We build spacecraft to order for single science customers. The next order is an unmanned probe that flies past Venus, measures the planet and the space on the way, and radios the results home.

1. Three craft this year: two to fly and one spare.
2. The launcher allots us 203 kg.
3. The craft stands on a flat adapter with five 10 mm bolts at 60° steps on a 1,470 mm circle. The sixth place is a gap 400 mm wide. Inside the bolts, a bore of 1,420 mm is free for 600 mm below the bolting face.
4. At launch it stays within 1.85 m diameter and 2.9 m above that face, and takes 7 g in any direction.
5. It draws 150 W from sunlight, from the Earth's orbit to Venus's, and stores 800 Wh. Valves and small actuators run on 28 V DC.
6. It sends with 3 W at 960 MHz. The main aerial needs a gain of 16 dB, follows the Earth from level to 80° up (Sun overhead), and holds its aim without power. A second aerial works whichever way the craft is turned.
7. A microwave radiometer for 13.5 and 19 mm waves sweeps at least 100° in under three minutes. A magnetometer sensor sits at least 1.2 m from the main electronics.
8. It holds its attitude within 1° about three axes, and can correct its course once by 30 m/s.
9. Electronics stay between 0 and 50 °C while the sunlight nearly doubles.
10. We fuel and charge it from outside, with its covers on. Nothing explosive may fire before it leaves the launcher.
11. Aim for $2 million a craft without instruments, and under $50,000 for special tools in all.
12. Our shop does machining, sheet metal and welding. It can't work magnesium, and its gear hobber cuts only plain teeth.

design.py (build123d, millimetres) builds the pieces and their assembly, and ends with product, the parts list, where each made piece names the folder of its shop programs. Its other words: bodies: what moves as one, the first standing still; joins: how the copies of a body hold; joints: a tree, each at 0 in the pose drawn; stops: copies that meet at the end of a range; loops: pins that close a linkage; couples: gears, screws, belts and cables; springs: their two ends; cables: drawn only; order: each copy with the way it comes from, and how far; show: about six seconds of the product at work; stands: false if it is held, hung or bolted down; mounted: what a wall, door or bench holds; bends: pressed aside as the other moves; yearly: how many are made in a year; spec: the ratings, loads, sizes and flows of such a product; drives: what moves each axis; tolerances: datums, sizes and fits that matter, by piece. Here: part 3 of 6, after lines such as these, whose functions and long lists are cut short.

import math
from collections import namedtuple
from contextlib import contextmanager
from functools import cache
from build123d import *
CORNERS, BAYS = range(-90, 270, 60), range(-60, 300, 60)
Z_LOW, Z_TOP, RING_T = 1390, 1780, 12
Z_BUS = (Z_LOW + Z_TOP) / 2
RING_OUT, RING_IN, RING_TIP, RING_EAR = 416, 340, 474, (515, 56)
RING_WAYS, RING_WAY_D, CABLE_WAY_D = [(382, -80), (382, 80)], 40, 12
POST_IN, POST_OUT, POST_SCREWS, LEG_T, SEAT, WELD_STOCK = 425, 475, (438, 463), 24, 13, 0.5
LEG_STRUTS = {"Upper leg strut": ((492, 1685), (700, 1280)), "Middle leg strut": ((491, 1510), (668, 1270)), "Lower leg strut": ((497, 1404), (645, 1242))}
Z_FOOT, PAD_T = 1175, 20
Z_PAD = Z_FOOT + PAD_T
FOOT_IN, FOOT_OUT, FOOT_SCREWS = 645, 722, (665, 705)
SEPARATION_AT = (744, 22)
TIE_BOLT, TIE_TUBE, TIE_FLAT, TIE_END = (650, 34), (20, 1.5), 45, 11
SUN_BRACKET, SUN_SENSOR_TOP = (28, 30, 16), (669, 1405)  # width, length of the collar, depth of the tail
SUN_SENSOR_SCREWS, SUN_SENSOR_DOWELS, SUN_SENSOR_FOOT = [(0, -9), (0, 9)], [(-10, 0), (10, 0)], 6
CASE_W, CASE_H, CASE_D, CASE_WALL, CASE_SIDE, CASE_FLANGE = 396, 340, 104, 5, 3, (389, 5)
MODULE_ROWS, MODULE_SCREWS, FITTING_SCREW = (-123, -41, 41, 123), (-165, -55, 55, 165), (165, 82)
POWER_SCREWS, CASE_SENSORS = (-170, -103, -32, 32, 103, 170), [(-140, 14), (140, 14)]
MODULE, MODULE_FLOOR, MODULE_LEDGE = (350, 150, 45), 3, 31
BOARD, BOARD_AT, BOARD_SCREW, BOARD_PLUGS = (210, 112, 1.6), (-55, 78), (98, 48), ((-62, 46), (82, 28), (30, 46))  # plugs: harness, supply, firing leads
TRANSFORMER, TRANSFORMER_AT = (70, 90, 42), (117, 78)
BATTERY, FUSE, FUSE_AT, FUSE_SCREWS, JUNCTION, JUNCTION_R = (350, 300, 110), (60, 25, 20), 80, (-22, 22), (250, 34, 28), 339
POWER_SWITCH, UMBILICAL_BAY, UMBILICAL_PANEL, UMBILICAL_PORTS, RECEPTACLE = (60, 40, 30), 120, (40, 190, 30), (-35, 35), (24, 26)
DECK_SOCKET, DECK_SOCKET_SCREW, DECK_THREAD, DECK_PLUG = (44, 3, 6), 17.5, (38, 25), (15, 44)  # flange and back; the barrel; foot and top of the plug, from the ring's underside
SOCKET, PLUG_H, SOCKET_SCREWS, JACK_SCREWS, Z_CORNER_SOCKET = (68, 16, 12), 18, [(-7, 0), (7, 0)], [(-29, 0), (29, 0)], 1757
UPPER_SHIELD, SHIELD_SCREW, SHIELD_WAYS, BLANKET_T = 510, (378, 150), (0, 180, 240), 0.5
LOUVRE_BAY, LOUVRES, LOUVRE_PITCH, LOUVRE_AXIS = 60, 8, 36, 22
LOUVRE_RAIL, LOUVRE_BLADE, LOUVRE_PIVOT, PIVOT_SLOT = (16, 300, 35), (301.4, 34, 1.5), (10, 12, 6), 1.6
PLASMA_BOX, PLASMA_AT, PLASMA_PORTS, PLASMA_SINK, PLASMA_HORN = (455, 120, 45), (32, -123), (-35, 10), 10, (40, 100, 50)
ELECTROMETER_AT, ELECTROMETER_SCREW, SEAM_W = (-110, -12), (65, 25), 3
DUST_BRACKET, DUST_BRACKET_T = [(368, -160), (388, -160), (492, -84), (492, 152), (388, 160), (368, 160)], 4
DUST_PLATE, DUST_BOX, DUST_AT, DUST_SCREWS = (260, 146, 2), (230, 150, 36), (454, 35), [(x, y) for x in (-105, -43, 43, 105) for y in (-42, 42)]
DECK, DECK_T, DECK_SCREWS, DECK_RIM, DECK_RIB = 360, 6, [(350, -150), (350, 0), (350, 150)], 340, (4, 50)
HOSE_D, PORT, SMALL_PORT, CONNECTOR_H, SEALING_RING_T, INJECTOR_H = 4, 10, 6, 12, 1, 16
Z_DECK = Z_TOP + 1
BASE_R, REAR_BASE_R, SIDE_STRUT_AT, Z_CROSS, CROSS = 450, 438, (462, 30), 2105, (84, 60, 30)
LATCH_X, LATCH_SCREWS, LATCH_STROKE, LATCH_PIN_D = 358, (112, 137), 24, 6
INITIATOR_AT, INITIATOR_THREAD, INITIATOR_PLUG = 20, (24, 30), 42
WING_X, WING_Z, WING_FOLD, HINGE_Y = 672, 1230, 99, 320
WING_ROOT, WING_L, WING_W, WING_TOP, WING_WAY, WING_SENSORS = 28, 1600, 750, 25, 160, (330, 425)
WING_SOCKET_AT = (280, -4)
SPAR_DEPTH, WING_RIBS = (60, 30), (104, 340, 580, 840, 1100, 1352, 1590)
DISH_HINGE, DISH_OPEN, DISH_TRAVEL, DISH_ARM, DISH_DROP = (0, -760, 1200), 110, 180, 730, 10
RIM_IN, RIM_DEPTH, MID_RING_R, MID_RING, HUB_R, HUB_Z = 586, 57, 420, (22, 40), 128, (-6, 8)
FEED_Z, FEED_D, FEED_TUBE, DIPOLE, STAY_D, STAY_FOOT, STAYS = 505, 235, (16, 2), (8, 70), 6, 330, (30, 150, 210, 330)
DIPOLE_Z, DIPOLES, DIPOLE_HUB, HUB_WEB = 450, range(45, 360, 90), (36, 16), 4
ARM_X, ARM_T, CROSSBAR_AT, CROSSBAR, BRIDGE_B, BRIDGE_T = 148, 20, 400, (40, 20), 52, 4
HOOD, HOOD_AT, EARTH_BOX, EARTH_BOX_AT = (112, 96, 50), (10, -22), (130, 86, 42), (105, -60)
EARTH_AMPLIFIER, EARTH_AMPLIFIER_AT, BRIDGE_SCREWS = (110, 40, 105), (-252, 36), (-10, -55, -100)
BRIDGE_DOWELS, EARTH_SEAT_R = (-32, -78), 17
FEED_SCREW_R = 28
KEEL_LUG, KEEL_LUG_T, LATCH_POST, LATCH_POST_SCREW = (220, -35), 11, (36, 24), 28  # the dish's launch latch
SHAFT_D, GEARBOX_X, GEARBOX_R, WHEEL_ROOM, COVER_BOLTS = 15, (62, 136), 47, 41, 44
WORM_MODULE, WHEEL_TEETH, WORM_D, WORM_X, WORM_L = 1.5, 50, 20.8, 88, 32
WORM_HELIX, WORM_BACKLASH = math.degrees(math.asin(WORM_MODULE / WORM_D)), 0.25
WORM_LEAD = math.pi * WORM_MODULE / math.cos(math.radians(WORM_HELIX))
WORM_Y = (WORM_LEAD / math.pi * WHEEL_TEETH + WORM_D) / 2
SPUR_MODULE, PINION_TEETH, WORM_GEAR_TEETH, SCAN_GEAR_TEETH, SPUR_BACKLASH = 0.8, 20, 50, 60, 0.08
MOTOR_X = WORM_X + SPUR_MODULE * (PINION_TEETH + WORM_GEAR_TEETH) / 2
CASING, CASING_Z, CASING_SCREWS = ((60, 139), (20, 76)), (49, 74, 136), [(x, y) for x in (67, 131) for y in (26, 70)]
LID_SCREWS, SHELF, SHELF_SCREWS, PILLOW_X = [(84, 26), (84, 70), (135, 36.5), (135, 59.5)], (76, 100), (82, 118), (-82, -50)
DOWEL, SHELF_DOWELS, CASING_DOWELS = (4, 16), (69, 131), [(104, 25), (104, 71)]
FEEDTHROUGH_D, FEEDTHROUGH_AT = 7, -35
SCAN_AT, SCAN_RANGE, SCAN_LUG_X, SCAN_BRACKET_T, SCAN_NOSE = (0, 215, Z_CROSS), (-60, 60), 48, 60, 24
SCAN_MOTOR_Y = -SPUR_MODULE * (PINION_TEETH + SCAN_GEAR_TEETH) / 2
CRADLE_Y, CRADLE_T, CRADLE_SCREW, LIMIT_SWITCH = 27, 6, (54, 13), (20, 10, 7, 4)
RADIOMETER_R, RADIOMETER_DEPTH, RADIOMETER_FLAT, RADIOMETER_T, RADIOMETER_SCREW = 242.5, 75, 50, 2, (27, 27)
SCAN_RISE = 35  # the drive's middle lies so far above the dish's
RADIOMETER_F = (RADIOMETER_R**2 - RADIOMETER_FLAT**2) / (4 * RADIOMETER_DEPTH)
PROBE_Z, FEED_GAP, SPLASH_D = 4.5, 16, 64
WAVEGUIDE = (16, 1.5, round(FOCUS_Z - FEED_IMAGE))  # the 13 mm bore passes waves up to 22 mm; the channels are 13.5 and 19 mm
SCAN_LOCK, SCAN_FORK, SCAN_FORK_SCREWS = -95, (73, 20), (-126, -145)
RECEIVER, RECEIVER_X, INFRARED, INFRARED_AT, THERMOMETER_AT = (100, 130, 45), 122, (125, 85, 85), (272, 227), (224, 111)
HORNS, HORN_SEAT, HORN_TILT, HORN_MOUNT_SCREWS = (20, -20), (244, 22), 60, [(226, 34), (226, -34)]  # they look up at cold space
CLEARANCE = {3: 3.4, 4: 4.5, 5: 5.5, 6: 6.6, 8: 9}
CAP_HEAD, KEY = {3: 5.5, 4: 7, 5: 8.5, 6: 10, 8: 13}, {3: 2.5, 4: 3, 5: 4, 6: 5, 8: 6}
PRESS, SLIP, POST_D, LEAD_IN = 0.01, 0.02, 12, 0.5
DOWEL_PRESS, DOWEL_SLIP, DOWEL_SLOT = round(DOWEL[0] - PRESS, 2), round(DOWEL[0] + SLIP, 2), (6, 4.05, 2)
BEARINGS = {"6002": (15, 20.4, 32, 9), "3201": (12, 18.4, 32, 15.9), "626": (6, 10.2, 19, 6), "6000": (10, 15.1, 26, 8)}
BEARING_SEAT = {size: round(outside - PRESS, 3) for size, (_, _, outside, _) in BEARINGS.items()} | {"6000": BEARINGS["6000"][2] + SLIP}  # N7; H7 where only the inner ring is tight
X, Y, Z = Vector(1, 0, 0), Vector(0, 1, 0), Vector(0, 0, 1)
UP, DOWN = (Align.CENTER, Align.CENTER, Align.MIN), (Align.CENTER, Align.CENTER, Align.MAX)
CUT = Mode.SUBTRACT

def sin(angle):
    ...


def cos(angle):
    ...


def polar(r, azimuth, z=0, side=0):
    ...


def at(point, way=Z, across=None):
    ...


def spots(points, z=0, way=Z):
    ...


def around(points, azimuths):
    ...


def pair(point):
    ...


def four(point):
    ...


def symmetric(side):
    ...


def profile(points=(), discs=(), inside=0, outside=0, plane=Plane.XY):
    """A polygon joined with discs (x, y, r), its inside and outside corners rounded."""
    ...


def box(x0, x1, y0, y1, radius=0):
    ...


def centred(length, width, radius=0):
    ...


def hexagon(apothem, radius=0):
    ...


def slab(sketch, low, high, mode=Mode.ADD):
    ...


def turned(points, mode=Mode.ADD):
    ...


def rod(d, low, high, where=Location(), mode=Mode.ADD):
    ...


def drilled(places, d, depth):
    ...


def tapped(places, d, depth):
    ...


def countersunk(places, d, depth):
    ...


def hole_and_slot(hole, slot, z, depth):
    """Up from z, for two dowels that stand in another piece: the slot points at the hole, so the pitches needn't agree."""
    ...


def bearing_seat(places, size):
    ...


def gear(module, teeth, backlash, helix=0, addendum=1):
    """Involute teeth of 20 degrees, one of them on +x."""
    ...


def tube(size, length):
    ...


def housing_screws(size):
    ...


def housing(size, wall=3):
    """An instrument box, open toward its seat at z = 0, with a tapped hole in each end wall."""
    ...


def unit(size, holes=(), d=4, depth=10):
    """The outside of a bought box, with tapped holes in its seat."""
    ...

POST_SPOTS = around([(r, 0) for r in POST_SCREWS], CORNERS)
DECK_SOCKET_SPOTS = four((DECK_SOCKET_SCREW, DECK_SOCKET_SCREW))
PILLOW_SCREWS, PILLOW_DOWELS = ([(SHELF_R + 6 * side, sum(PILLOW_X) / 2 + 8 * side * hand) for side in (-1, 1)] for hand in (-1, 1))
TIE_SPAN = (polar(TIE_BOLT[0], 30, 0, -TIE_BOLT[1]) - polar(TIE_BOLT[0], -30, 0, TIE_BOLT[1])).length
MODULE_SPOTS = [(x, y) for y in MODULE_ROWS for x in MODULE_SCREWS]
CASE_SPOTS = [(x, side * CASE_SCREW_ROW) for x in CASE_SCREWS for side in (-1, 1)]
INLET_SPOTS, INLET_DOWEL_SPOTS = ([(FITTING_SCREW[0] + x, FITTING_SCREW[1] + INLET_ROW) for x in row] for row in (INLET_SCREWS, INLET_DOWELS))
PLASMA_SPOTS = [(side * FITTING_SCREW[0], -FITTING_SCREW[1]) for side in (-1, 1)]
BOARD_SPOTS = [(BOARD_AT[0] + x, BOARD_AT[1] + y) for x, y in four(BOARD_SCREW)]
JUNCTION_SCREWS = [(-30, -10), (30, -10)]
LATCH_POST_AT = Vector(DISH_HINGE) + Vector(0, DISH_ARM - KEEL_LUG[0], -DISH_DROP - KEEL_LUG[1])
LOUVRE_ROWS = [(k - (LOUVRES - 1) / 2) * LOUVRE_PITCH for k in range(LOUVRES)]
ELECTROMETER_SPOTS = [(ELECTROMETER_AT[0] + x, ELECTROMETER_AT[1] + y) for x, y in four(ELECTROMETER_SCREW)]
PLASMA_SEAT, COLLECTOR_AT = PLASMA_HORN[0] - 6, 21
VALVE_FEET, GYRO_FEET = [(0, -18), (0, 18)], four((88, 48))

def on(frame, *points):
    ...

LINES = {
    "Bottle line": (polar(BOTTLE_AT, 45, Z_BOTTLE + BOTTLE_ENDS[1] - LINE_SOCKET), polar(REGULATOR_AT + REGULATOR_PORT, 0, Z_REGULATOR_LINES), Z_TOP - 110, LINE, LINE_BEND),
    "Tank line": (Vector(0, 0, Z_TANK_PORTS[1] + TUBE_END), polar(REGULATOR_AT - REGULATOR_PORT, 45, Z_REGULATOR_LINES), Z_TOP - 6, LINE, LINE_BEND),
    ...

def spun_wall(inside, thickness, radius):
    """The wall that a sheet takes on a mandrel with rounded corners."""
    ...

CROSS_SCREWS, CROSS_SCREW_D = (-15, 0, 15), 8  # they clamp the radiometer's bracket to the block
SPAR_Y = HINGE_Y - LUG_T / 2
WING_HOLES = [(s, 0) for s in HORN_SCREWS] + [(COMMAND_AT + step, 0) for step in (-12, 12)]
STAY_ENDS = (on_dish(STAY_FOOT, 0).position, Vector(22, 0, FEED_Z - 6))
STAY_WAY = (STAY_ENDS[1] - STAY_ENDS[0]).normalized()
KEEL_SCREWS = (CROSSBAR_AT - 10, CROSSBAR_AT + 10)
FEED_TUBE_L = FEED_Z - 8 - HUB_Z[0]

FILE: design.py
def make_feed_tube():
    with BuildPart() as part:
        add(tube(FEED_TUBE, FEED_TUBE_L))
        drilled([at(polar(FEED_TUBE[0] / 2, a, DIPOLE_Z - HUB_Z[0]), polar(1, a)) for a in DIPOLES], 3, FEED_TUBE[0] / 4)
    return part.part


def make_dipole_hub():
    """Holds the four arms of the turnstile between the ground disc and the dish, and insulates them."""
    d, height = DIPOLE_HUB
    seats = [at(polar(d / 2, a), polar(1, a)) for a in DIPOLES]
    with BuildPart() as part:
        rod(d, -height / 2, height / 2)
        rod(FEED_TUBE[0] + 0.1, -height / 2, height / 2, mode=CUT)
        drilled(seats, DIPOLE[0] + 0.1, d / 2 - 6)
    return part.part


FEED_SCREWS = around([(FEED_SCREW_R, 0)], range(0, 360, 90))


def make_feed_head():
    with BuildPart() as part:
        turned([(0, -24), (14, -24), (36, -9), (36, 0), (19.95, 0), (19.95, 12), (17, 15), (0, 15)])
        drilled([at((0, 0, -24), -Z)], FEED_TUBE[0] + 0.1, 16)
        for azimuth in STAYS:
            rod(STAY_D + 0.1, -25, 0, Rot(0, 0, azimuth) * at(STAY_ENDS[1] - Z * FEED_Z, STAY_WAY), CUT)
        tapped(spots(FEED_SCREWS), 3, 8)
    return part.part


def make_feed_disc():
    with BuildPart() as part:
        with BuildSketch():
            for r in range(110, 30, -13):
                Circle(r + 2.5 + 5 * (r == 110))
                Circle(r, mode=CUT)
            Circle(36)
            with PolarLocations(0, 10, 0, 180):
                Rectangle(FEED_D - 6, 3)
            Circle(20, mode=CUT)
        extrude(amount=1.5)
        drilled(spots(FEED_SCREWS, 1.5), CLEARANCE[3], 1.5)
    return part.part


STAY_L = (STAY_ENDS[1] - STAY_ENDS[0]).length + 8


def make_feed_stay():
    with BuildPart() as part:
        rod(STAY_D, 0, STAY_L)
    return part.part


def make_feed_dipole():
    with BuildPart() as part:
        rod(DIPOLE[0], 0, DIPOLE[1])
    return part.part


# ---- Yoke and Earth sensor ----

CROSSBAR_A, CROSSBAR_B = CROSSBAR_AT - DISH_ARM, DISH_DROP + CROSSBAR[1] / 2
ARM_SCREWS = [(CROSSBAR_A + step, CROSSBAR_B) for step in (-10, 10)]
AMPLIFIER_SPOTS = [(EARTH_AMPLIFIER_AT[0] + x, EARTH_AMPLIFIER_AT[1]) for x, _ in housing_screws(EARTH_AMPLIFIER)]


def make_yoke_arm():
    outline = [(0, -20), (-150, 18), (-215, 18), (-310, 6), (-352, 6), (-352, 34), (-310, BRIDGE_B), (8, BRIDGE_B), (20, 30), (20, 0)]
    with BuildPart() as part:
        slab(profile(outline, [(0, 0, 20)], inside=20), -ARM_T / 2, ARM_T / 2)
        slab(profile([(-28, -4), (-125, 20), (-125, 34), (-28, 34)], outside=5.5), -ARM_T / 2, ARM_T / 2, CUT)
        drilled([at((0, 0, ARM_T / 2))], SHAFT_D, ARM_T)
        drilled(spots(ARM_SCREWS, ARM_T / 2), CLEARANCE[6], ARM_T)
        drilled(spots(AMPLIFIER_SPOTS, ARM_T / 2), CLEARANCE[4], ARM_T)
        drilled([at((0, -20, 0), -Y)], 5, 38)
        drilled([at((0, BRIDGE_B, 0), Y)], 6, BRIDGE_B - 18)  # a drift reaches the cross pin from here
        tapped([at((a, BRIDGE_B, 0), Y) for a in BRIDGE_SCREWS], 4, 12)
        drilled([at((a, BRIDGE_B, 0), Y) for a in BRIDGE_DOWELS], DOWEL_PRESS, 10)
    return part.part


def make_yoke_crossbar():
    width, height = CROSSBAR
    with BuildPart() as part:
        slab(centred(2 * ARM_X, width), 0, height)
        for side in (-1, 1):
            slab(box(*sorted((side * 26, side * (ARM_X - 26))), 5 - width / 2, width / 2 - 5, 8.5), 4, height, CUT)
        drilled(spots([(0, y - CROSSBAR_AT) for y in KEEL_SCREWS], height), CLEARANCE[6], height)
        tapped([at((side * ARM_X, a - CROSSBAR_A, height / 2), X * side) for side in (-1, 1) for a, _ in ARM_SCREWS], 6, 14)
    return part.part


SENSOR_SPOTS = [(x0, y0 + x) for (x0, y0), size in ((HOOD_AT, HOOD), (EARTH_BOX_AT, EARTH_BOX)) for x, _ in housing_screws(size)]


BRIDGE_WAYS = [(HOOD_AT[0], HOOD_AT[1] - 32), (EARTH_BOX_AT[0], EARTH_BOX_AT[1] - 42)]
EARTH_SEAT = Pos(*HOOD_AT, BRIDGE_T) * Rot(0, 0, 90)
EARTH_SCREWS, EARTH_DOWELS = around([(EARTH_SEAT_R, 0)], (90, 210, 330)), [(-EARTH_SEAT_R, 0), (EARTH_SEAT_R, 0)]
BRIDGE_DOWEL_SPOTS = [(ARM_X + ARM_T / 2, a) for a in BRIDGE_DOWELS]


def make_sensor_bridge():
    """Its seat is as wide as the hood; both pass beside the motor casing as the dish swings right out."""
    left, right = (HOOD_AT[0] + side * HOOD[1] / 2 for side in (-1, 1))
    with BuildPart() as part:
        slab(profile([(left, -80), (55, -80), (55, -127), (ARM_X + ARM_T, -127), (ARM_X + ARM_T, 8), (right, 8), (right, 35), (left, 35)], inside=4, outside=3), 0, BRIDGE_T)
        countersunk(spots(SENSOR_SPOTS, 0, -Z), 4, BRIDGE_T)
        drilled(spots([(ARM_X + ARM_T / 2, a) for a in BRIDGE_SCREWS], BRIDGE_T), CLEARANCE[4], BRIDGE_T)
        drilled(spots(BRIDGE_WAYS, BRIDGE_T), CABLE_WAY_D, BRIDGE_T)
        for points, d in ((on(EARTH_SEAT, *EARTH_SCREWS), CLEARANCE[4]), (on(EARTH_SEAT, *EARTH_DOWELS), DOWEL_PRESS), (BRIDGE_DOWEL_SPOTS, DOWEL_SLIP)):
            drilled(spots(points, BRIDGE_T), d, BRIDGE_T)
    return part.part


def make_earth_sensor_hood():
    with BuildPart() as part:
        housing(HOOD)
        drilled([at((0, 0, HOOD[2]))], 64, 3)
        tapped(spots(housing_screws(HOOD), HOOD[2]), 4, 10)
    return part.part


def make_earth_sensor_cover():
    """Comes off before flight."""
    with BuildPart() as part:
        slab(centred(*HOOD[:2], 3), 0, 6)
        drilled(spots(housing_screws(HOOD), 6), CLEARANCE[4], 6)
    return part.part


def make_earth_sensor():
    with BuildPart() as part:
        turned([(0, 0), (24, 0), (24, 30), (18, 30), (18, 42), (0, 42)])
        drilled(spots(EARTH_SCREWS, 0, -Z), 4, 10)
        hole_and_slot(*EARTH_DOWELS, 0, 9)
    return part.part


def make_earth_sensor_box():
    with BuildPart() as part:
        housing(EARTH_BOX)
    return part.part


def make_earth_sensor_supply():
    return unit((60, 56, 30))


def make_earth_amplifier_box():
    with BuildPart() as part:
        housing(EARTH_AMPLIFIER)
        drilled([at((0, EARTH_AMPLIFIER[1] / 2, 60), Y)], CABLE_WAY_D, 3)
    return part.part


# ---- Dish gearbox; pieces that lie across the shaft have x toward the bus, y up and z along the shaft ----

SHELF_Y = Z_PAD - DISH_HINGE[2]
COVER_SPOTS = around([(COVER_BOLTS, 0)], range(90, 450, 60))
SEAL, COVER_RELIEF = (17.5, 2), 4.5  # the cover bears on the outer ring only
POT_SCREW = 20


def make_gearbox_housing():
    (left, right), top = GEARBOX_X, GEARBOX_R
    worm_top, ribs = at((WORM_Y, top, WORM_X), Y), [(x, y, 6) for x, y in COVER_SPOTS[:4]]
    with BuildPart() as part:
        slab(profile([(0, -top), (SHELF[0] - 22, -top), (SHELF[0] - 10, 12 - top), (SHELF[0] - 10, SHELF_Y), (SHELF[1], SHELF_Y), (SHELF[1], 22), (CASING[1][1], top), (0, top)], [(0, 0, top), *ribs], inside=10.5), left, right)
        drilled([at((0, 0, right))], 2 * WHEEL_ROOM, right - left - 8)
        drilled([at((0, 0, right))], SHAFT_D + 0.25, right - left)
        drilled([at((0, 0, left + 8))], *SEAL)
        bearing_seat([worm_top], "3201")
        for d, depth in ((25, top + 26), (BEARING_SEAT["626"], top + 32), (14, top + 32.5)):
            drilled([worm_top], d, depth)
        tapped(spots(COVER_SPOTS, right), 3, 8)
        tapped([at((y, top, x), Y) for x, y in CASING_SCREWS], 4, 9)
        tapped([at((sum(SHELF) / 2, SHELF_Y, x), -Y) for x in SHELF_SCREWS], 6, 14)
        drilled([at((sum(SHELF) / 2, SHELF_Y, x), -Y) for x in SHELF_DOWELS], DOWEL_SLIP, 10)
        drilled([at((y, top, x), Y) for x, y in CASING_DOWELS], DOWEL_PRESS, 10)
    return part.part


def make_gearbox_cover():
    spigot, seat = WHEEL_ROOM - 0.02, BEARING_SEAT["6002"] / 2
    with BuildPart() as part:
        turned([(seat, LEAD_IN - 5), (seat + LEAD_IN, -5), (spigot - 0.5, -5), (spigot, -4.5), (spigot, 0), (GEARBOX_R, 0), (GEARBOX_R, 5), (30, 5), (26, 10), (7.65, 10), (7.65, COVER_RELIEF + SEAL[1]),
                (SEAL[0] / 2, COVER_RELIEF + SEAL[1]), (SEAL[0] / 2, COVER_RELIEF), (13.5, COVER_RELIEF), (13.5, 4), (seat, 4)])
        drilled(spots(COVER_SPOTS, 5), CLEARANCE[3], 5)
        tapped(spots(pair((0, POT_SCREW)), -5, -Z), 3, 7)
        drilled([at((FEEDTHROUGH_AT, 0, 5))], FEEDTHROUGH_D, 10)
    return part.part


WHEEL_W, WHEEL_PIN, WHEEL_BORE = 16, 16, SHAFT_D + 0.03


def make_worm_wheel():
    """Throated bronze: it meets the worm along lines, 330 MPa at the rated torque, where 425 are allowed."""
    teeth = gear(WORM_MODULE, WHEEL_TEETH, WORM_BACKLASH, WORM_HELIX, 1.5).face()
    twist = math.degrees(WHEEL_W * WORM_MODULE / WORM_D / (WORM_MODULE * WHEEL_TEETH / 2))
    with BuildPart() as part:
        add(Solid.extrude_linear_with_rotation(Pos(0, 0, -WHEEL_W / 2) * Rot(0, 0, -twist / 2) * teeth, (0, 0, 0), (0, 0, WHEEL_W), twist))
        Torus(WORM_Y, WORM_D / 2 - WORM_MODULE, mode=CUT)
        rod(28, GEARBOX_X[0] + 8.2 - WORM_X, 24)
        rod(WHEEL_BORE, -24, 24, mode=CUT)
        drilled([at((14, 0, WHEEL_PIN), X)], 5, 28)
    return part.part


WORM_TIP, WORM_ROOT = WORM_D / 2 + WORM_MODULE, WORM_D / 2 - 1.25 * WORM_MODULE
WORM_GEAR_Z, GEAR_W, GEAR_HUB = 51, 6, 10
WORM_END, WORM_NECK, WORM_CHAMFER = WORM_GEAR_Z + GEAR_W + GEAR_HUB, 8, 4
WORM_TAIL, THRUST_Z = 5.99, GEARBOX_R - BEARINGS["3201"][3]  # the tail slides into the 626 and floats; the double-row 3201 takes the thrust, between a shoulder and the gear's boss
WORM_BLANK = [(0, -32), (2.6, -32), (WORM_TAIL / 2, -31.6), (WORM_TAIL / 2, -25.5), (4.5, -25.5), (WORM_NECK, -22), (WORM_NECK, -WORM_L / 2), (WORM_TIP, WORM_CHAMFER - WORM_L / 2), (WORM_TIP, WORM_L / 2 - WORM_CHAMFER), (WORM_NECK, WORM_L / 2),
              (WORM_NECK, THRUST_Z), (6 + PRESS / 2, THRUST_Z), (6 + PRESS / 2, GEARBOX_R - 0.7), (5.5, GEARBOX_R - 0.2), (4 - SLIP / 2, GEARBOX_R - 0.2), (4 - SLIP / 2, WORM_END - 0.5), (3.5, WORM_END), (0, WORM_END)]


def make_worm():
    half = lambda r: WORM_LEAD / 4 + (r - WORM_D / 2) * math.tan(math.radians(20))
    with BuildPart() as part:
        turned(WORM_BLANK)
        gap = profile([(r, side * half(r)) for r, side in ((WORM_ROOT, -1), (WORM_TIP + 0.3, -1), (WORM_TIP + 0.3, 1), (WORM_ROOT, 1))], plane=Plane.XZ)
        groove = Solid.sweep(gap.face(), Edge.make_helix(WORM_LEAD, WORM_LEAD, WORM_D / 2), is_frenet=True)
        for turn in range(-4, 4):
            add(Pos(0, 0, turn * WORM_LEAD) * groove, mode=CUT)
        drilled([at((4, 0, WORM_GEAR_Z + GEAR_W + GEAR_HUB / 2), X)], 3, 8)
    return part.part


def spur_gear(teeth, bore, boss):
    """The boss, (diameter, length), bears on the inner ring of the bearing behind the gear."""
    with BuildPart() as part:
        slab(gear(SPUR_MODULE, teeth, SPUR_BACKLASH), 0, GEAR_W)
        rod(20, GEAR_W, GEAR_W + GEAR_HUB)
        rod(boss[0], -boss[1], 0)
        rod(bore, -boss[1], GEAR_W + GEAR_HUB, mode=CUT)
        drilled([at((10, 0, GEAR_W + GEAR_HUB / 2), X)], 3, 20)
    return part.part


def make_worm_gear():
    return spur_gear(WORM_GEAR_TEETH, 8, (16, WORM_GEAR_Z - GEARBOX_R))


def make_motor_pinion():
    with BuildPart() as part:
        slab(gear(SPUR_MODULE, PINION_TEETH, SPUR_BACKLASH), 0, GEAR_W + 1)
        rod(13, GEAR_W + 1, 15)
        rod(5, 0, 15, mode=CUT)
        drilled([at((6.5, 0, 11), X)], 3, 4.5)
    return part.part


def casing_outline():
    return box(*CASING[0], *CASING[1], 4)


def make_bearing_plate():
    with BuildPart() as part:
        slab(casing_outline(), 0, 2)
        drilled(spots([(WORM_X, WORM_Y)], 2), 26, 2)
        drilled(spots(CASING_SCREWS + CASING_DOWELS, 2), CLEARANCE[4], 2)
    return part.part


MOTOR_SCREW = 14
CASING_WAIST = [(72, 20), (126, 20), (126, 32), (139, 32), (139, 64), (126, 64), (126, 76), (72, 76), (72, 64), (60, 64), (60, 32), (72, 32)]


def make_motor_casing():
    low, seat, top = CASING_Z
    with BuildPart() as part:
        slab(casing_outline(), low, low + 20)
        slab(profile(CASING_WAIST, inside=5.5, outside=2), low + 20, top)
        slab(profile(discs=[(WORM_X, WORM_Y, 22.5), (MOTOR_X, WORM_Y, 18)]), low, seat - 5, CUT)
        slab(profile(discs=[(MOTOR_X, WORM_Y, 19), (WORM_X, WORM_Y, 16)]), seat, top, CUT)
        drilled(spots([(MOTOR_X, WORM_Y)], seat), 19, 5)
        drilled(spots([(MOTOR_X, WORM_Y + side * MOTOR_SCREW) for side in (-1, 1)], seat), CLEARANCE[3], 5)
        drilled(spots(CASING_SCREWS, low + 20), CLEARANCE[4], 20)
        tapped(spots(LID_SCREWS, top), 3, 8)
        hole_and_slot(*CASING_DOWELS, low, 7)
    return part.part


def make_casing_lid():
    with BuildPart() as part:
        slab(casing_outline(), 0, 2)
        drilled(spots(LID_SCREWS, 2), CLEARANCE[3], 2)
        drilled(spots([(WORM_X, WORM_Y)], 2), FEEDTHROUGH_D, 2)
    return part.part


def make_feedthrough():
    r = FEEDTHROUGH_D / 2
    with BuildPart() as part:
        turned([(0, -4), (r - 0.05, -4), (r - 0.05, 0), (r + 1.2, 0), (r + 1.2, 1), (0, 1)])
    return part.part


def gearmotor_case(d, length, pilot):
    rod(d, 0, length)
    rod(pilot, -2, 0)
    rod(5.05, -2, 25, mode=CUT)


def make_dish_motor_case():
    with BuildPart() as part:  # size 15 servo frame
        gearmotor_case(36.5, 60, 18.95)
        drilled(spots(pair((0, MOTOR_SCREW)), 0, -Z), 3, 8)
    return part.part


@cache
def make_gearmotor_shaft():
    with BuildPart() as part:
        rod(5, -23.5, 25)
        slab(box(2, 3, -3, 3), -23.5, -7, CUT)
    return part.part


HINGE_SHAFT = (SHAFT_D, ARM_X + ARM_T, (PILLOW_X[0], PILLOW_X[0] + 10), (GEARBOX_X[1] - 6, GEARBOX_X[1] + 4))


def shaft_outline(d, half, *seats):
    """Tight in its bearings over each seat, (from, to), and a slip fit elsewhere."""
    tight, slip = (d + PRESS) / 2, (d - SLIP) / 2
    steps = [point for start, end in seats for point in ((slip, start), (tight, start), (tight, end), (slip, end))]
    return [(0, -half), (slip - LEAD_IN, -half), (slip, LEAD_IN - half), *steps, (slip, half - LEAD_IN), (slip - LEAD_IN, half), (0, half)]


def make_hinge_shaft():
    half, pinned = HINGE_SHAFT[1], DISH_TRAVEL - DISH_OPEN + 90
    with BuildPart() as part:
        turned(shaft_outline(*HINGE_SHAFT))
        drilled([at((SHAFT_D, 0, WORM_X + WHEEL_PIN), X)], 5, 2 * SHAFT_D)
        drilled([at(polar(SHAFT_D / 2, pinned, side * (half - ARM_T / 2)), polar(1, pinned)) for side in (-1, 1)], 5, SHAFT_D)
    return part.part


def make_pillow_block():
    left, right = PILLOW_X
    with BuildPart() as part:
        slab(profile([(0, -26), (SHELF[0] - 16, -26), (SHELF[0] - 8, -18), (SHELF[0] - 8, SHELF_Y), (SHELF[1], SHELF_Y), (SHELF[1], 18), (90, 26), (0, 26)], [(0, 0, 26)], inside=8.5), left, right)
        bearing_seat([at((0, 0, left), -Z)], "6002")
        drilled([at((0, 0, left), -Z)], 27, right - left)
        drilled(spots([(45, 0)], right), 24, right - left)
        tapped(spots(pair((0, POT_SCREW)), left, -Z), 3, 8)
        tapped([at((-DISH_HINGE[1] - r, SHELF_Y, x), -Y) for r, x in PILLOW_SCREWS], 5, 12)
        drilled([at((-DISH_HINGE[1] - r, SHELF_Y, x), -Y) for r, x in PILLOW_DOWELS], DOWEL_SLIP, 10)
    return part.part


def shaft_unit_case(bore, d, length):
    """The fixed part of a bought unit that the shaft runs through, with two ears."""
    with BuildPart() as part:
        rod(d, 0, length)
        slab(centred(9, 2 * POT_SCREW + 7, 3), 0, 3)
        rod(bore + 3.1, 0, length, mode=CUT)
        rod(bore + 8, 0, 0.5, mode=CUT)
        drilled(spots(pair((0, POT_SCREW)), 3), CLEARANCE[3], 3)
    return part.part


def make_dish_potentiometer_case():
    return shaft_unit_case(SHAFT_D, 33, 12)


def make_dish_potentiometer_rotor():
    return tube((SHAFT_D + 3, 1.47), GEARBOX_X[1] - 5 - WORM_X - 24)


def make_rotary_joint_case():
    return shaft_unit_case(SHAFT_D, 33, 52)


def make_rotary_joint_rotor():
    return tube((SHAFT_D + 3, 1.47), ARM_X + PILLOW_X[0])


# ---- Radiometer; its dish and cradle have x up and z along the beam ----

def make_scan_bracket():
    """x toward the dish, z up the axis."""
    back, half = CROSS[1] / 2 - SCAN_AT[1], SCAN_BRACKET_T / 2
    with BuildPart() as part:
        slab(profile(symmetric([(back, SCAN_NOSE), (0, SCAN_NOSE)]), [(0, 0, SCAN_NOSE)]), -half, half)
        slab(box(SCAN_FORK_SCREWS[0] + 10, -54, 6 - SCAN_NOSE, SCAN_NOSE - 6, 8.5), -half, half, CUT)
        drilled([at((0, 0, half))], 22, SCAN_BRACKET_T)
        bearing_seat([at((0, 0, side * half), Z * side) for side in (-1, 1)], "6000")
        tapped(spots([(y, 0) for y in SCAN_FORK_SCREWS], half), 4, 9)
        drilled([at((SCAN_MOTOR_Y, 0, half))], 27.05, SCAN_BRACKET_T)
        drilled([at((SCAN_MOTOR_Y, SCAN_NOSE, -10), Y)], 5, 12)
        tapped(spots(pair((0, POT_SCREW)), -half, -Z), 3, 8)
        tapped([at((back, y, 0), -X) for y in CROSS_SCREWS], CROSS_SCREW_D, 18)
    return part.part


def make_scan_motor_case():
    with BuildPart() as part:  # size 11 servo frame
        gearmotor_case(27, 58, 12)
    return part.part


def make_scan_gear():
    return spur_gear(SCAN_GEAR_TEETH, 10, (12.8, SCAN_GEAR_X - SCAN_BRACKET_T / 2))


SCAN_GEAR_X = SCAN_LUG_X - GEAR_W - GEAR_HUB
SCAN_SPAN = SCAN_BRACKET_T / 2 - BEARINGS["6000"][3]
SCAN_SHAFT_HALF = SCAN_LUG_X + 12
SCAN_SHAFT = shaft_outline(10, SCAN_SHAFT_HALF, (-SCAN_BRACKET_T / 2, -SCAN_SPAN), (SCAN_SPAN, SCAN_BRACKET_T / 2))  # m5 seats, relieved between


def make_scan_shaft():
    with BuildPart() as part:
        turned(SCAN_SHAFT)
        drilled([at((5, 0, SCAN_LUG_X - GEAR_HUB / 2), X)] + [at((0, 5, side * (SCAN_LUG_X + 6)), Y) for side in (-1, 1)], 3, 10)
    return part.part


def make_scan_spacer():
    return tube((14, 1.9), 2 * SCAN_SPAN)


LUG_OUTLINE = [(-12, -12), (10, -12), (16, -19), (CRADLE_Y, -19), (CRADLE_Y, 19), (16, 19), (10, 12), (-12, 12)]


def scan_lug_holes():
    drilled([at((0, 0, 6))], 10, 12)
    drilled([at((0, 12, 0), Y)], 3, 24)
    tapped([at((CRADLE_Y, side * CRADLE_SCREW[1], 0), X) for side in (-1, 1)], 4, 9.5)


def make_scan_lug():
    with BuildPart() as part:
        slab(profile(LUG_OUTLINE, inside=5.5, outside=3), -6, 6)
        scan_lug_holes()
    return part.part


def make_scan_lock_lug():
    """Its arm is pinned in the fork for launch: 260 N at 7 g."""
    with BuildPart() as part:
        slab(profile([*LUG_OUTLINE, *pair((SCAN_LOCK - 10, 9))[::-1]], inside=5.5, outside=3), -6, 6)
        scan_lug_holes()
        drilled([at((SCAN_LOCK, 0, 6))], LATCH_PIN_D + 0.5, 12)
    return part.part

def make_scan_lock_fork():
    (outer, thick), inner, y = SCAN_FORK, SCAN_BRACKET_T / 2, SCAN_LOCK
    with BuildPart() as part:
        slab(box(inner, outer, SCAN_FORK_SCREWS[1] - 8, y + 12), -thick / 2, thick / 2)
        slab(box(SCAN_LUG_X - 1, outer - 12, y - 22, y + 30, 5.5), -thick / 2, thick / 2, CUT)
        drilled([at((outer, y, 0), X)], 10, 12)
        drilled([at((inner, y, 0), -X)], LATCH_PIN_D + 0.1, SCAN_LUG_X - 1 - inner)
        drilled([at((outer, spot, 0), X) for spot in SCAN_FORK_SCREWS], CLEARANCE[4], outer - inner)
    return part.part


def make_scan_potentiometer_case():
    return shaft_unit_case(10, 33, 12)


def make_scan_potentiometer_rotor():
    return tube((13, 1.47), SCAN_LUG_X - SCAN_BRACKET_T / 2)


def make_limit_switch():
    return unit(LIMIT_SWITCH[:3])


def make_switch_lever():
    length, _, height, reach = LIMIT_SWITCH
    with BuildPart() as part:
        slab(box(2 - length / 2, length / 2 + reach, -3, 3), height, height + 0.3)
    return part.part


RECEIVER_FEET = pair((0, 52))
INFRARED_FRAME = Rot(0, 0, INFRARED_AT[1]) * Pos(INFRARED_AT[0], 0, 0) * Rot(0, 0, 90)
INFRARED_SPOTS = [(INFRARED_FRAME * Pos(x, y)).position for x, y in housing_screws(INFRARED)]
RECEIVER_SEATS = [SCAN_RISE + side * RECEIVER_X for side in (-1, 1)]
RECEIVER_SPOTS = [(seat + x, y) for seat in RECEIVER_SEATS for x, y in RECEIVER_FEET]
LUG_SPOTS = [(SCAN_RISE + x, y) for x, y in four(CRADLE_SCREW)]
INFRARED_EYE, COAX_WAY = 18, (-60, 130)  # the feed's two lines lie in a slot that ends over the receivers
HORN_WAY = Vector(sin(HORN_TILT), 0, cos(HORN_TILT))
HORN_PROBE = round(HORN_SEAT[0] - 13 * HORN_WAY.X)


def make_radiometer_cradle():
    r, azimuth = INFRARED_AT
    arm = around([(r - 44, -66), (r + 46, -66), (r + 46, 66), (r - 44, 66)], (azimuth,))
    outline = [(-40, -72), (214, -72), (256, -44), (256, 44), (214, 72), (-145, 72), (-145, -40), *arm]
    with BuildPart() as part:
        slab(profile(outline, inside=20, outside=8), 0, CRADLE_T)
        drilled(spots(RECEIVER_SPOTS + INFRARED_SPOTS + HORN_MOUNT_SCREWS, CRADLE_T), CLEARANCE[4], CRADLE_T)
        countersunk(spots(LUG_SPOTS, CRADLE_T), 4, CRADLE_T)
        drilled(spots(four(RADIOMETER_SCREW), CRADLE_T), 4, CRADLE_T)
        drilled([at((0, 0, CRADLE_T))], WAVEGUIDE[0] + 0.1, CRADLE_T)
        slab(box(*COAX_WAY, -3, 3, 2.5), 0, CRADLE_T, CUT)
        drilled(spots([(HORN_PROBE, y) for y in HORNS], CRADLE_T), 6, CRADLE_T)
        drilled(spots([polar(r + INFRARED_EYE, azimuth), *around([(190, -25), (190, 25)], (azimuth,)), *pair((50, 45))], CRADLE_T), 34, CRADLE_T)
    return part.part


RADIOMETER_INSIDE = [(WAVEGUIDE[0] / 2 + 0.5, 0), (RADIOMETER_FLAT, 0)] + [(r, (r**2 - RADIOMETER_FLAT**2) / (4 * RADIOMETER_F)) for r in (90, 130, 168, 205, RADIOMETER_R)]


def make_radiometer_dish():
    with BuildPart() as part:
        revolve(spun_wall(RADIOMETER_INSIDE, RADIOMETER_T, 60), Axis.Z)
        drilled(spots(four(RADIOMETER_SCREW)), CLEARANCE[4], RADIOMETER_T)
    return part.part


def make_radiometer_feed_tube():
    with BuildPart() as part:
        add(tube(WAVEGUIDE[:2], WAVEGUIDE[2]))
        drilled([at((WAVEGUIDE[0] / 2, 0, PROBE_Z), X)], 3, WAVEGUIDE[0])
    return part.part


GUIDE_BORE = WAVEGUIDE[0] - 2 * WAVEGUIDE[1]


def make_waveguide_short():
    with BuildPart() as part:
        rod(GUIDE_BORE - 0.1, 0, 0.5)
    return part.part


def make_feed_window():
    """A dielectric cone in the guide's open mouth: it carries the splash plate short of the focus, and the waves pass through it."""
    with BuildPart() as part:
        turned([(0, -12), (GUIDE_BORE / 2 - 1.05, -12), (GUIDE_BORE / 2 - 0.05, -11), (GUIDE_BORE / 2 - 0.05, 0), (WAVEGUIDE[0] / 2, 0), (SPLASH_D / 2 - 4, FEED_GAP - 3), (SPLASH_D / 2 - 4, FEED_GAP), (0, FEED_GAP)])
    return part.part


def make_radiometer_feed():
    with BuildPart() as part:  # the splash plate
        rod(SPLASH_D, 0, 2)
    return part.part


def horn_seat(y):
    return at((HORN_SEAT[0], y, HORN_SEAT[1]), HORN_WAY)


def make_horn_mount():
    """Each horn opens into a closed length of guide, with a probe from behind."""
    low, high = (tuple(Vector(*HORN_SEAT) + polar(13 * side, 180 - HORN_TILT))[:2] for side in (-1, 1))
    heel, ends = HORN_MOUNT_SCREWS[0][0] - 12, [y for _, y in HORN_MOUNT_SCREWS]
    with BuildPart() as part:
        extrude(profile([(heel, 0), (low[0], 0), low, high, (heel, high[1])], plane=Plane.XZ.offset(-ends[0] - 6)), amount=ends[0] - ends[1] + 12, dir=-Y)
        drilled([horn_seat(y) for y in HORNS], WAVEGUIDE[0] + 0.1, 21)
        drilled(spots([(HORN_PROBE, y) for y in HORNS], 0, -Z), 3, 12)
        tapped(spots(HORN_MOUNT_SCREWS, 0, -Z), 4, 9)
    return part.part


def make_reference_horn():
    bore, shank = GUIDE_BORE / 2, WAVEGUIDE[0] / 2
    with BuildPart() as part:
        turned([(bore, -8), (shank, -8), (shank, 0), (10, 0), (10, 15), (19, 45), (17, 45), (bore, 12)])
    return part.part


def make_microwave_receiver():
    return unit(RECEIVER, RECEIVER_FEET)


def make_infrared_box():
    with BuildPart() as part:
        housing(INFRARED)
        drilled([at((0, -INFRARED[1] / 2, 50), -Y)], CABLE_WAY_D, 3)
    return part.part


def make_infrared_detector():
    return unit((70, 60, INFRARED[2] - 8))


# ---- Standard parts ----

@cache
def make_screw(standard, d, length):
    with BuildPart() as part:
        rod(d, -length, 0)
        top, key = {"ISO4762": (d, KEY[d]), "ISO7380": (0.55 * d, 0.65 * d), "ISO10642": (0, 0.65 * d), "ISO4026": (0, d / 2), "ROD": (0, d / 2)}[standard]
        if standard == "ISO4762":
            rod(CAP_HEAD[d], 0, d)
        elif standard == "ISO7380":
            turned([(0, 0), (0.95 * d, 0), (0.95 * d, 0.1 * d), (0.75 * d, 0.38 * d), (0.45 * d, top), (0, top)])
        elif standard == "ISO10642":
            Cone(d / 2, 1.12 * d, 0.62 * d, align=DOWN)
        slab(hexagon(key / 2), top - 0.45 * d, top, CUT)
    return part.part


def make_nut(d):
    across, height = {3: (5.5, 2.4), 5: (8, 4.7)}[d]
    with BuildPart() as part:
        slab(hexagon(across / 2), 0, height)
        rod(d, 0, height, mode=CUT)
    return part.part


def make_rivet(grip):
    with BuildPart() as part:
        turned([(0, 1.8), (1.6, 1.4), (2.6, 0), (1.5, 0), (1.5, -grip), (2.6, -grip), (1.6, -grip - 1.4), (0, -grip - 1.8)])
    return part.part


def make_dowel(d, length):
    with BuildPart() as part:
        rod(d, 0, length)
        chamfer(part.edges().filter_by(GeomType.CIRCLE), 0.1 * d)
    return part.part


def make_wheel_pin():
    return make_dowel(5.05, 28)  # 5.25 before it is driven in, and a coil inside


def make_e_clip(groove, outside):
    with BuildPart() as part:
        rod(outside, 0, 0.7)
        rod(groove, 0, 0.7, mode=CUT)
        slab(box(0, outside, -0.41 * groove, 0.41 * groove), 0, 0.7, CUT)
    return part.part


def make_bearing_ring(size, outer):
    bore, between, outside, width = BEARINGS[size]
    return tube((outside, (outside - between - 0.1) / 2) if outer else (between, (between - bore) / 2), width)


def make_o_ring():
    with BuildPart() as part:
        Torus(SHAFT_D / 2 + 0.75, 0.75)
    return part.part


def make_earth_sensor_amplifier():
    return unit((80, 30, 90))


# ---- Where each copy goes, in the order of assembly ----

places, standard, bodies, joins, joints, order = {}, {}, {"bus": []}, [], [], [[]]
SCREW_NAMES = {"ISO4762": "Cap screw", "ISO7380": "Button screw", "ISO10642": "Countersunk screw", "ISO4026": "Set screw"}


def axis_of(place, way=Z):
    return (place * Pos(way)).position - place.position


def numbers(vector):
    return [round(v, 4) + 0.0 for v in vector]


def copy_of(name, place, body="bus"):
    places.setdefault(name, []).append(place)
    bodies.setdefault(body, []).append(copy := f"{name}-{len(places[name])}")
    return copy


def step(copies, way, travel, **more):
    order[-1].append({"put": copies, "from": numbers(way), "travel": travel, **more} if order[-1] else {"put": copies})


def put(name, where, way=Z, travel=40, body="bus", join=None, **more):
    """Places copies of a piece, which come from that way; a list of places gives a list of names."""
    copies = [copy_of(name, place, body) for place in (where if isinstance(where, list) else [where])]
    step(copies, way, travel, **more)
    joins.extend([copy, other, join[0]] for copy in copies for other in (join or ())[1:])
    return copies if isinstance(where, list) else copies[0]


def put_unit(parts, where, way, travel, join=None):
    """The fixed and the moving part of a bought unit, (name, body) each, in one step."""
    copies = [copy_of(name, where, body) for name, body in parts]
    step(copies, way, travel)
    joins.extend([copy, other, kind] for copy, (kind, other) in zip(copies, join or ()) if other)
    return copies


def fasten(name, seats, frame, travel, body, before=()):
    """Each fastener comes along its own axis; before: the moves that bring it there, from that axis outward."""
    ways = {}
    for seat in seats:
        ways.setdefault(tuple(numbers(axis_of(frame * seat))), []).append(frame * seat)
    path = lambda way: {"path": [numbers(move) for move in (Vector(way) * travel, *before)]} if before else {}
    return [copy for way, some in ways.items() for copy in put(name, some, way, travel, body, **path(way))]


def screws(kind, d, length, seats, frame=Location(), body="bus", travel=0, before=()):
    name = f"{SCREW_NAMES[kind]} M{d}x{length}, thread lock"
    standard[name] = (f"{kind} M{d}x{length}", lambda: make_screw(kind, d, length))
    return fasten(name, seats, frame, travel or length + 2, body, before)


def rivets(grip, seats, frame, body="bus"):
    standard[f"Rivet 3x{grip}"] = (f"RIVET 3x{grip}", lambda: make_rivet(grip))
    return fasten(f"Rivet 3x{grip}", seats, frame, 8, body)


def cross_pin(d, length, middle, body, through):
    standard[name := f"Cross pin {d}x{length}"] = (f"ISO2338 {d}x{length}", lambda: make_dowel(d, length))
    put(name, middle * Pos(0, 0, -length / 2), -axis_of(middle), length + 10, body, ("press", *through))


def dowels(seats, frame, pressed_in, body="bus"):
    """Each with its middle at its seat, tight in that piece and a slip fit in the next."""
    d, length = DOWEL
    standard[name := f"Dowel {d}x{length}"] = (f"ISO2338 {d}x{length}", lambda: make_dowel(d, length))
    put(name, [frame * seat * Pos(0, 0, -length / 2) for seat in seats], axis_of(frame * seats[0]), length, body, ("press", pressed_in))


def nuts(d, seats, frame=Location(), body="bus"):
    standard[name := f"Nut M{d}, thread lock"] = (f"ISO4032 M{d}", lambda: make_nut(d))
    fasten(name, seats, frame, 12, body)


def sealed(name, seat, ring="Small sealing ring"):
    """A connector or a fill valve, screwed down on its sealing ring."""
    put(ring, seat, axis_of(seat), 10)
    return put(name, seat * Pos(0, 0, SEALING_RING_T), axis_of(seat), 12)


def pin_puller(name, seat):
    way = axis_of(seat)  # a shear pin inside holds the pin out; once fired it stays back, and the unit is changed
    parts = put_unit([("Pin puller body", "bus"), ("Pin puller pin", f"{name} pin")], seat, way, 15)
    fasten("Initiator plug", [at((0, 0, INITIATOR_AT), Y * side) for side in (-1, 1)], seat, 10, "bus")
    joints.append({"name": name, "type": "slide", "on": "bus", "moves": f"{name} pin", "at": numbers(seat.position), "axis": numbers(-way), "range": [0, LATCH_STROKE], "holds_by": parts})
    stops.extend({"joint": name, "at": end, "between": parts} for end in (0, LATCH_STROKE))


def bearing(size, where, way, travel, outer, inner, seat="press"):
    """outer, inner: the body of each ring, and the copy that it is fast to, if any."""
    names = [f"Bearing {size} outer ring", f"Bearing {size} inner ring"]
    for name in names:
        standard[name] = (f"BEARING {size}", lambda name=name: make_bearing_ring(size, "outer" in name))
    return put_unit(zip(names, (outer[0], inner[0])), where, way, travel, [(seat, outer[1]), ("press", inner[1])])


def hinge(name, moves, point, axis, on="bus", **more):
    joints.append({"name": name, "type": "hinge", "on": on, "moves": moves, "at": numbers(point), "axis": numbers(axis), **more})


@contextmanager
def group(name, way=Z, travel=100, **more):
    """What is built aside and then goes in as one."""
    order.append([])
    yield
    steps = order.pop()
    order[-1].append({"group": name, "steps": steps})
    order[-1].append({"put": [f"@{name}"], "from": numbers(way), "travel": travel, **more})


def turn(azimuth, z=0):
    return Pos(0, 0, z) * Rot(0, 0, azimuth)


STAND_UP, FLIP = Rot(90, 0, 0), Rot(180, 0, 0)
ACROSS = Plane.YZ.location  # a piece's z along the x axis
BAY = {bay: at(polar(RING_OUT, bay, Z_BUS), polar(1, bay), polar(1, bay + 90)) for bay in BAYS}
FUSE_SEAT, SWITCH_SEAT = (BAY[180] * Pos(0, side * FUSE_AT, CASE_D - CASE_WALL - BATTERY[2]) * FLIP for side in (1, -1))
UMBILICAL = BAY[UMBILICAL_BAY] * Pos(FITTING_SCREW[0], 0, CASE_D)
SEPARATION = turn(90, Z_PAD) * Pos(*SEPARATION_AT, 0)
DISH_LATCH = at(LATCH_POST_AT + X * (LATCH_POST[0] / 2), X, Z)
PLASMA_INLET = Pos((BAY[0] * Pos(*FITTING_SCREW, CASE_D)).position) * STAND_UP
GEARBOX = Pos(DISH_HINGE)
YOKE = GEARBOX * Rot(DISH_TRAVEL - DISH_OPEN, 0, 0)
DISH = YOKE * Pos(0, -DISH_ARM, DISH_DROP)
SCAN = Pos(SCAN_AT) * Rot(0, -90, 0)  # x up the axis, y along the beam
CRADLE = SCAN * at((-SCAN_RISE, CRADLE_Y, 0), Y, X)
SCAN_LATCH = SCAN * at((SCAN_FORK[0], SCAN_LOCK, 0), X, Y)
DECK_SOCKETS = [turn(bay, Z_TOP - RING_T) * Pos(*spot, 0) for bay in SHIELD_WAYS for spot in RING_WAYS]
CORNER_SOCKETS = [at(polar(POST_OUT, corner, Z_CORNER_SOCKET), polar(1, corner), polar(1, corner + 90)) for corner in CORNERS]
WING_SOCKET = at((WING_SOCKET_AT[0], 1.5 - SPAR_Y, WING_SOCKET_AT[1]), Y, X)
WINGS = {"right wing": Pos(WING_X, 0, WING_Z), "left wing": Rot(0, 0, 180) * Pos(WING_X, 0, WING_Z)}
SPAR_FLANGE = Pos(WING_ROOT + 5, 11 - SPAR_Y, WING_TOP - 1 - SPAR_DEPTH[0]) * Rot(0, -math.degrees(math.atan((SPAR_DEPTH[0] - SPAR_DEPTH[1]) / (WING_L - 10))), 0)
DUST = at(polar(DUST_AT[0], -60, Z_DECK + DUST_BRACKET_T + DUST_BOX[1] / 2, DUST_AT[1]), polar(1, -60), polar(1, 30))
# Each bay: its case, and the boards of its subchassis from the bottom up
POWER_UNITS = ["Battery charger", "Booster regulator", "Main inverter", "Motor inverter"]
BAY_LOADS = {-60: ("White case", POWER_UNITS), 0: ("Polished case", ["Amplifier", "Amplifier", "Amplifier", "Magnetometer electronics"]), 60: ("Radiator case", ["Servo", "Servo", "Servo", "Valve driver"]),
             120: ("Gold case", ["Valve driver", "Firing", "Sequencer", "Firing"]), 180: ("Polished case", []), 240: ("Polished case", ["Firing", "Transponder", "Amplifier", "Feedback"])}
BOUGHT_SUBCHASSIS = ("Sequencer", "Transponder", "Magnetometer electronics", *POWER_UNITS)


def module_frame(bay, row):
    return at(polar(RING_OUT + CASE_D - CASE_WALL, bay, Z_BUS + row - MODULE[2] / 2), Z, polar(1, bay + 90))


def put_receptacle(seat, body="bus", before=()):
    put("Harness receptacle", seat, axis_of(seat), 30, body)
    screws("ISO4762", 3, 16, spots(SOCKET_SCREWS, SOCKET[2] - 4), seat, body, 32, before)


def put_plug(seat, body="bus"):
    put("Harness plug", seat * Pos(0, 0, SOCKET[2]), axis_of(seat), 30, body)
    screws("ISO4762", 3, 25, spots(JACK_SCREWS, SOCKET[2] + PLUG_H), seat, body)


def build_frame():
    ring = put("Lower ring", Pos(0, 0, Z_LOW))
    put("Large grommet", spots(around(RING_WAYS[:1], (0, 180)), Z_LOW + RING_T), travel=20, join=("glue", ring))
    for corner in CORNERS:
        plane = turn(corner, Z_PAD) * STAND_UP
        with group(f"leg at {corner}", polar(1, corner), 80):  # TIG welded; then its seats are cut and drilled true to each other
            post = put("Corner post", plane)
            struts, sighted = [], corner % 180 != 90
            for name, (top, bottom) in LEG_STRUTS.items():
                way = polar(bottom[0], corner, bottom[1]) - polar(top[0], corner, top[1])
                struts.append(put(name, at(polar(top[0], corner, top[1]), way), polar(1, corner + 90), join=("weld", post)))
                if sighted and len(struts) == 1:
                    bracket = put("Sun sensor bracket", plane, way.normalized(), 160, join=("weld", struts[0]))
            put("Leg foot", plane, polar(1, corner + 90), join=("weld", *struts))
        screws("ISO10642", 6, 25, spots([(r, 0) for r in POST_SCREWS], 0, -Z), turn(corner, Z_LOW))
        if sighted:
            joins.append([bracket, struts[1], "weld"])
            seat = turn(corner, SUN_SENSOR_TOP[1]) * Pos(SUN_SENSOR_TOP[0], 0, 0)
            dowels(spots(SUN_SENSOR_DOWELS), seat, bracket)
            put("Primary Sun sensor", seat, travel=20)
            screws("ISO4762", 3, 12, spots(SUN_SENSOR_SCREWS, SUN_SENSOR_FOOT), seat, travel=40)
    with group("upper ring"):
        put("Upper ring", Pos(0, 0, Z_TOP - RING_T))
        for bay in BAYS:
            strip = at(polar(JUNCTION_R, bay, Z_TOP - RING_T - JUNCTION[2]), Z, polar(1, bay + 90))
            put("Junction strip", strip, -Z)
            screws("ISO7380", 4, 35, spots(JUNCTION_SCREWS, 0, -Z), strip)
        put("Deck receptacle", DECK_SOCKETS, -Z)
        screws("ISO4762", 3, 10, [seat * spot for seat in DECK_SOCKETS for spot in spots(DECK_SOCKET_SPOTS, -DECK_SOCKET[1], -Z)])
    screws("ISO10642", 6, 25, spots(POST_SPOTS, Z_TOP))
    for seat in CORNER_SOCKETS:
        put_receptacle(seat)
    for corner in CORNERS:
        pads[corner] = put("Hinge pad" if corner == -90 else "Foot pad", turn(corner, Z_FOOT), -Z)
        screws("ISO10642", 6, 30, spots([(r, 0) for r in FOOT_SCREWS], 0, -Z), turn(corner, Z_FOOT))
    put("Separation switch", SEPARATION, travel=30)
    for bay in BAYS:
        tie = turn(bay, Z_PAD + TIE_TUBE[1]) * Pos(polar(TIE_BOLT[0], 30, 0, -TIE_BOLT[1]).X, 0, 0) * Rot(0, 0, 90)
        put("Foot tie", tie, travel=20)
        screws("ISO4762", 6, 16, spots([(-TIE_SPAN / 2, 0), (TIE_SPAN / 2, 0)], TIE_TUBE[1]), tie)


def build_bay(bay):
    (name, boards), frame, out = BAY_LOADS[bay], BAY[bay], polar(1, bay)
    with group(f"bay at {bay}", out, 120):
        cases[bay] = shell = put(name, frame)
        for row, board in zip(MODULE_ROWS, boards):
            module = module_frame(bay, row)
            if board in BOUGHT_SUBCHASSIS:
                put(board, module, -out, 120)
            else:
                with group(f"subchassis {row} of bay {bay}", -out, 120):
                    chassis = put("Subchassis", module)
                    put(f"{board} board", module * Pos(*BOARD_AT, MODULE_LEDGE))
                    screws("ISO7380", 3, 8, spots(BOARD_SPOTS, MODULE_LEDGE + BOARD[2]), module)
                    if board != "Firing":
                        put("Transformer", module * Pos(*TRANSFORMER_AT, MODULE_FLOOR), travel=50, join=("glue", chassis))
            screws("ISO10642", 4, 12, spots([(x, row) for x in (POWER_SCREWS if board in POWER_UNITS else MODULE_SCREWS)], CASE_D), frame)
        if not boards:
            put("Battery", frame * Pos(0, 0, CASE_D - CASE_WALL) * FLIP, -out, 120)
            put("Battery fuse", FUSE_SEAT, -out)
            screws("ISO4762", 4, 25, spots([(x, 0) for x in FUSE_SCREWS], FUSE[2]), FUSE_SEAT)
            put("Power switch", SWITCH_SEAT, -out)
            screws("ISO4762", 4, 35, spots([(x, 0) for x in FUSE_SCREWS], POWER_SWITCH[2]), SWITCH_SEAT)
            screws("ISO10642", 4, 14, spots([p for p in MODULE_SPOTS if abs(p[0]) > 100], CASE_D), frame)
    screws("ISO4762", 5, 16, spots(CASE_SPOTS, CASE_FLANGE[1]), frame)
    if bay in (180, 240):
        put("Mirror shield", frame * Pos(0, 0, CASE_D + 0.5) * FLIP, out, 100, join=("glue", shell))
    if boards is POWER_UNITS:
        put("Temperature sensor", [frame * seat for seat in spots(CASE_SENSORS, CASE_D)], out, 10, join=("glue", shell))
    if bay == UMBILICAL_BAY:
        panel = put("Umbilical panel", UMBILICAL, out)
        screws("ISO4762", 4, 35, spots(pair((0, FITTING_SCREW[1])), UMBILICAL_PANEL[2]), UMBILICAL)
        for plug, y in zip(("Umbilical receptacle", "Arming plug"), UMBILICAL_PORTS):
            put(plug, UMBILICAL * Pos(0, y, UMBILICAL_PANEL[2]), out, 20, join=("glue", panel))


def build_louvres():
    face, along, out = BAY[LOUVRE_BAY] * Pos(0, 0, CASE_D), polar(1, LOUVRE_BAY + 90), polar(1, LOUVRE_BAY)
    x, inner = FITTING_SCREW[0], FITTING_SCREW[0] - LOUVRE_RAIL[0] / 2
    rows = [(f"louvre {k + 1}", face * Pos(0, y, LOUVRE_AXIS)) for k, y in enumerate(LOUVRE_ROWS)]
    with group("louvre frame", out, 50):
        put("Louvre rail", face * Pos(-x, 0, 0))
        for body, row in rows:
            with group(f"blade of {body}", along, 40):
                blade = put("Louvre blade", row, body=body)
                for side in (-1, 1):
                    pivots[body] = put("Louvre pivot", row * at((side * (inner - 0.3), 0, 0), X * side, Y), along * side, 15, body, ("glue", blade))
        rail = put("Louvre rail", face * Pos(x, 0, 0), along)
        for body, row in rows:
            can, arbor = put_unit([("Bimetal coil can", "bus"), ("Bimetal coil arbor", body)], row * at((x + LOUVRE_RAIL[0] / 2, 0, 0), X), along, 15, [("glue", rail), ("glue", pivots[body])])
            hinge(body, body, row.position, along, range=[0, 90], holds_by=[can, arbor])  # no brake: the coil is a spring that heat winds up
    screws("ISO4762", 4, 40, spots(four(FITTING_SCREW), LOUVRE_RAIL[2]), face)


def build_plasma_analyser():
    face = BAY[0] * Pos(0, 0, CASE_D)
    with group("plasma analyser", X, 50):
        put("Plasma analyser box", shell := face * Pos(*PLASMA_AT, 0))
        put("Plasma electrometer", shell * Pos(*ELECTROMETER_AT, PLASMA_BOX[2] - 3) * FLIP, -X, 50)
        screws("ISO7380", 3, 8, spots(ELECTROMETER_SPOTS, PLASMA_BOX[2]), shell)
    screws("ISO4762", 4, 40, spots(PLASMA_SPOTS, PLASMA_BOX[2] - PLASMA_SINK), face, travel=55)
    frame = PLASMA_INLET
    dowels(spots(INLET_DOWEL_SPOTS, 3), face, cases[0])
    with group("plasma inlet", X, 50):
        horn = put("Plasma inlet horn", frame)
        put("Plasma collector", frame * at((PLASMA_HORN[0] / 2, COLLECTOR_AT, 0), Y), travel=50, join=("glue", horn))
        put("Plasma inlet cap", frame * at((PLASMA_HORN[0] / 2, 66, 0), Y), join=("glue", horn))
    screws("ISO4762", 4, 40, spots(INLET_SPOTS, PLASMA_SEAT), face)


def put_line(name, azimuth, ends):
    start, end = LINES[name][:2]  # the nut of each port swages its ferrule onto the tube
    return put(name, turn(azimuth) * at(start, Z, Vector(end.X - start.X, end.Y - start.Y, 0)), travel=12, join=("crimp", *ends))


def put_valve(name, seat):
    valve = put(name, seat := Pos(0, 0, Z_LOW) * seat)
    screws("ISO4762", 5, 16, spots(VALVE_FEET, -DECK_T, -Z), seat)
    sealed("Fill valve", seat * FLIP, "Large sealing ring")
    return valve
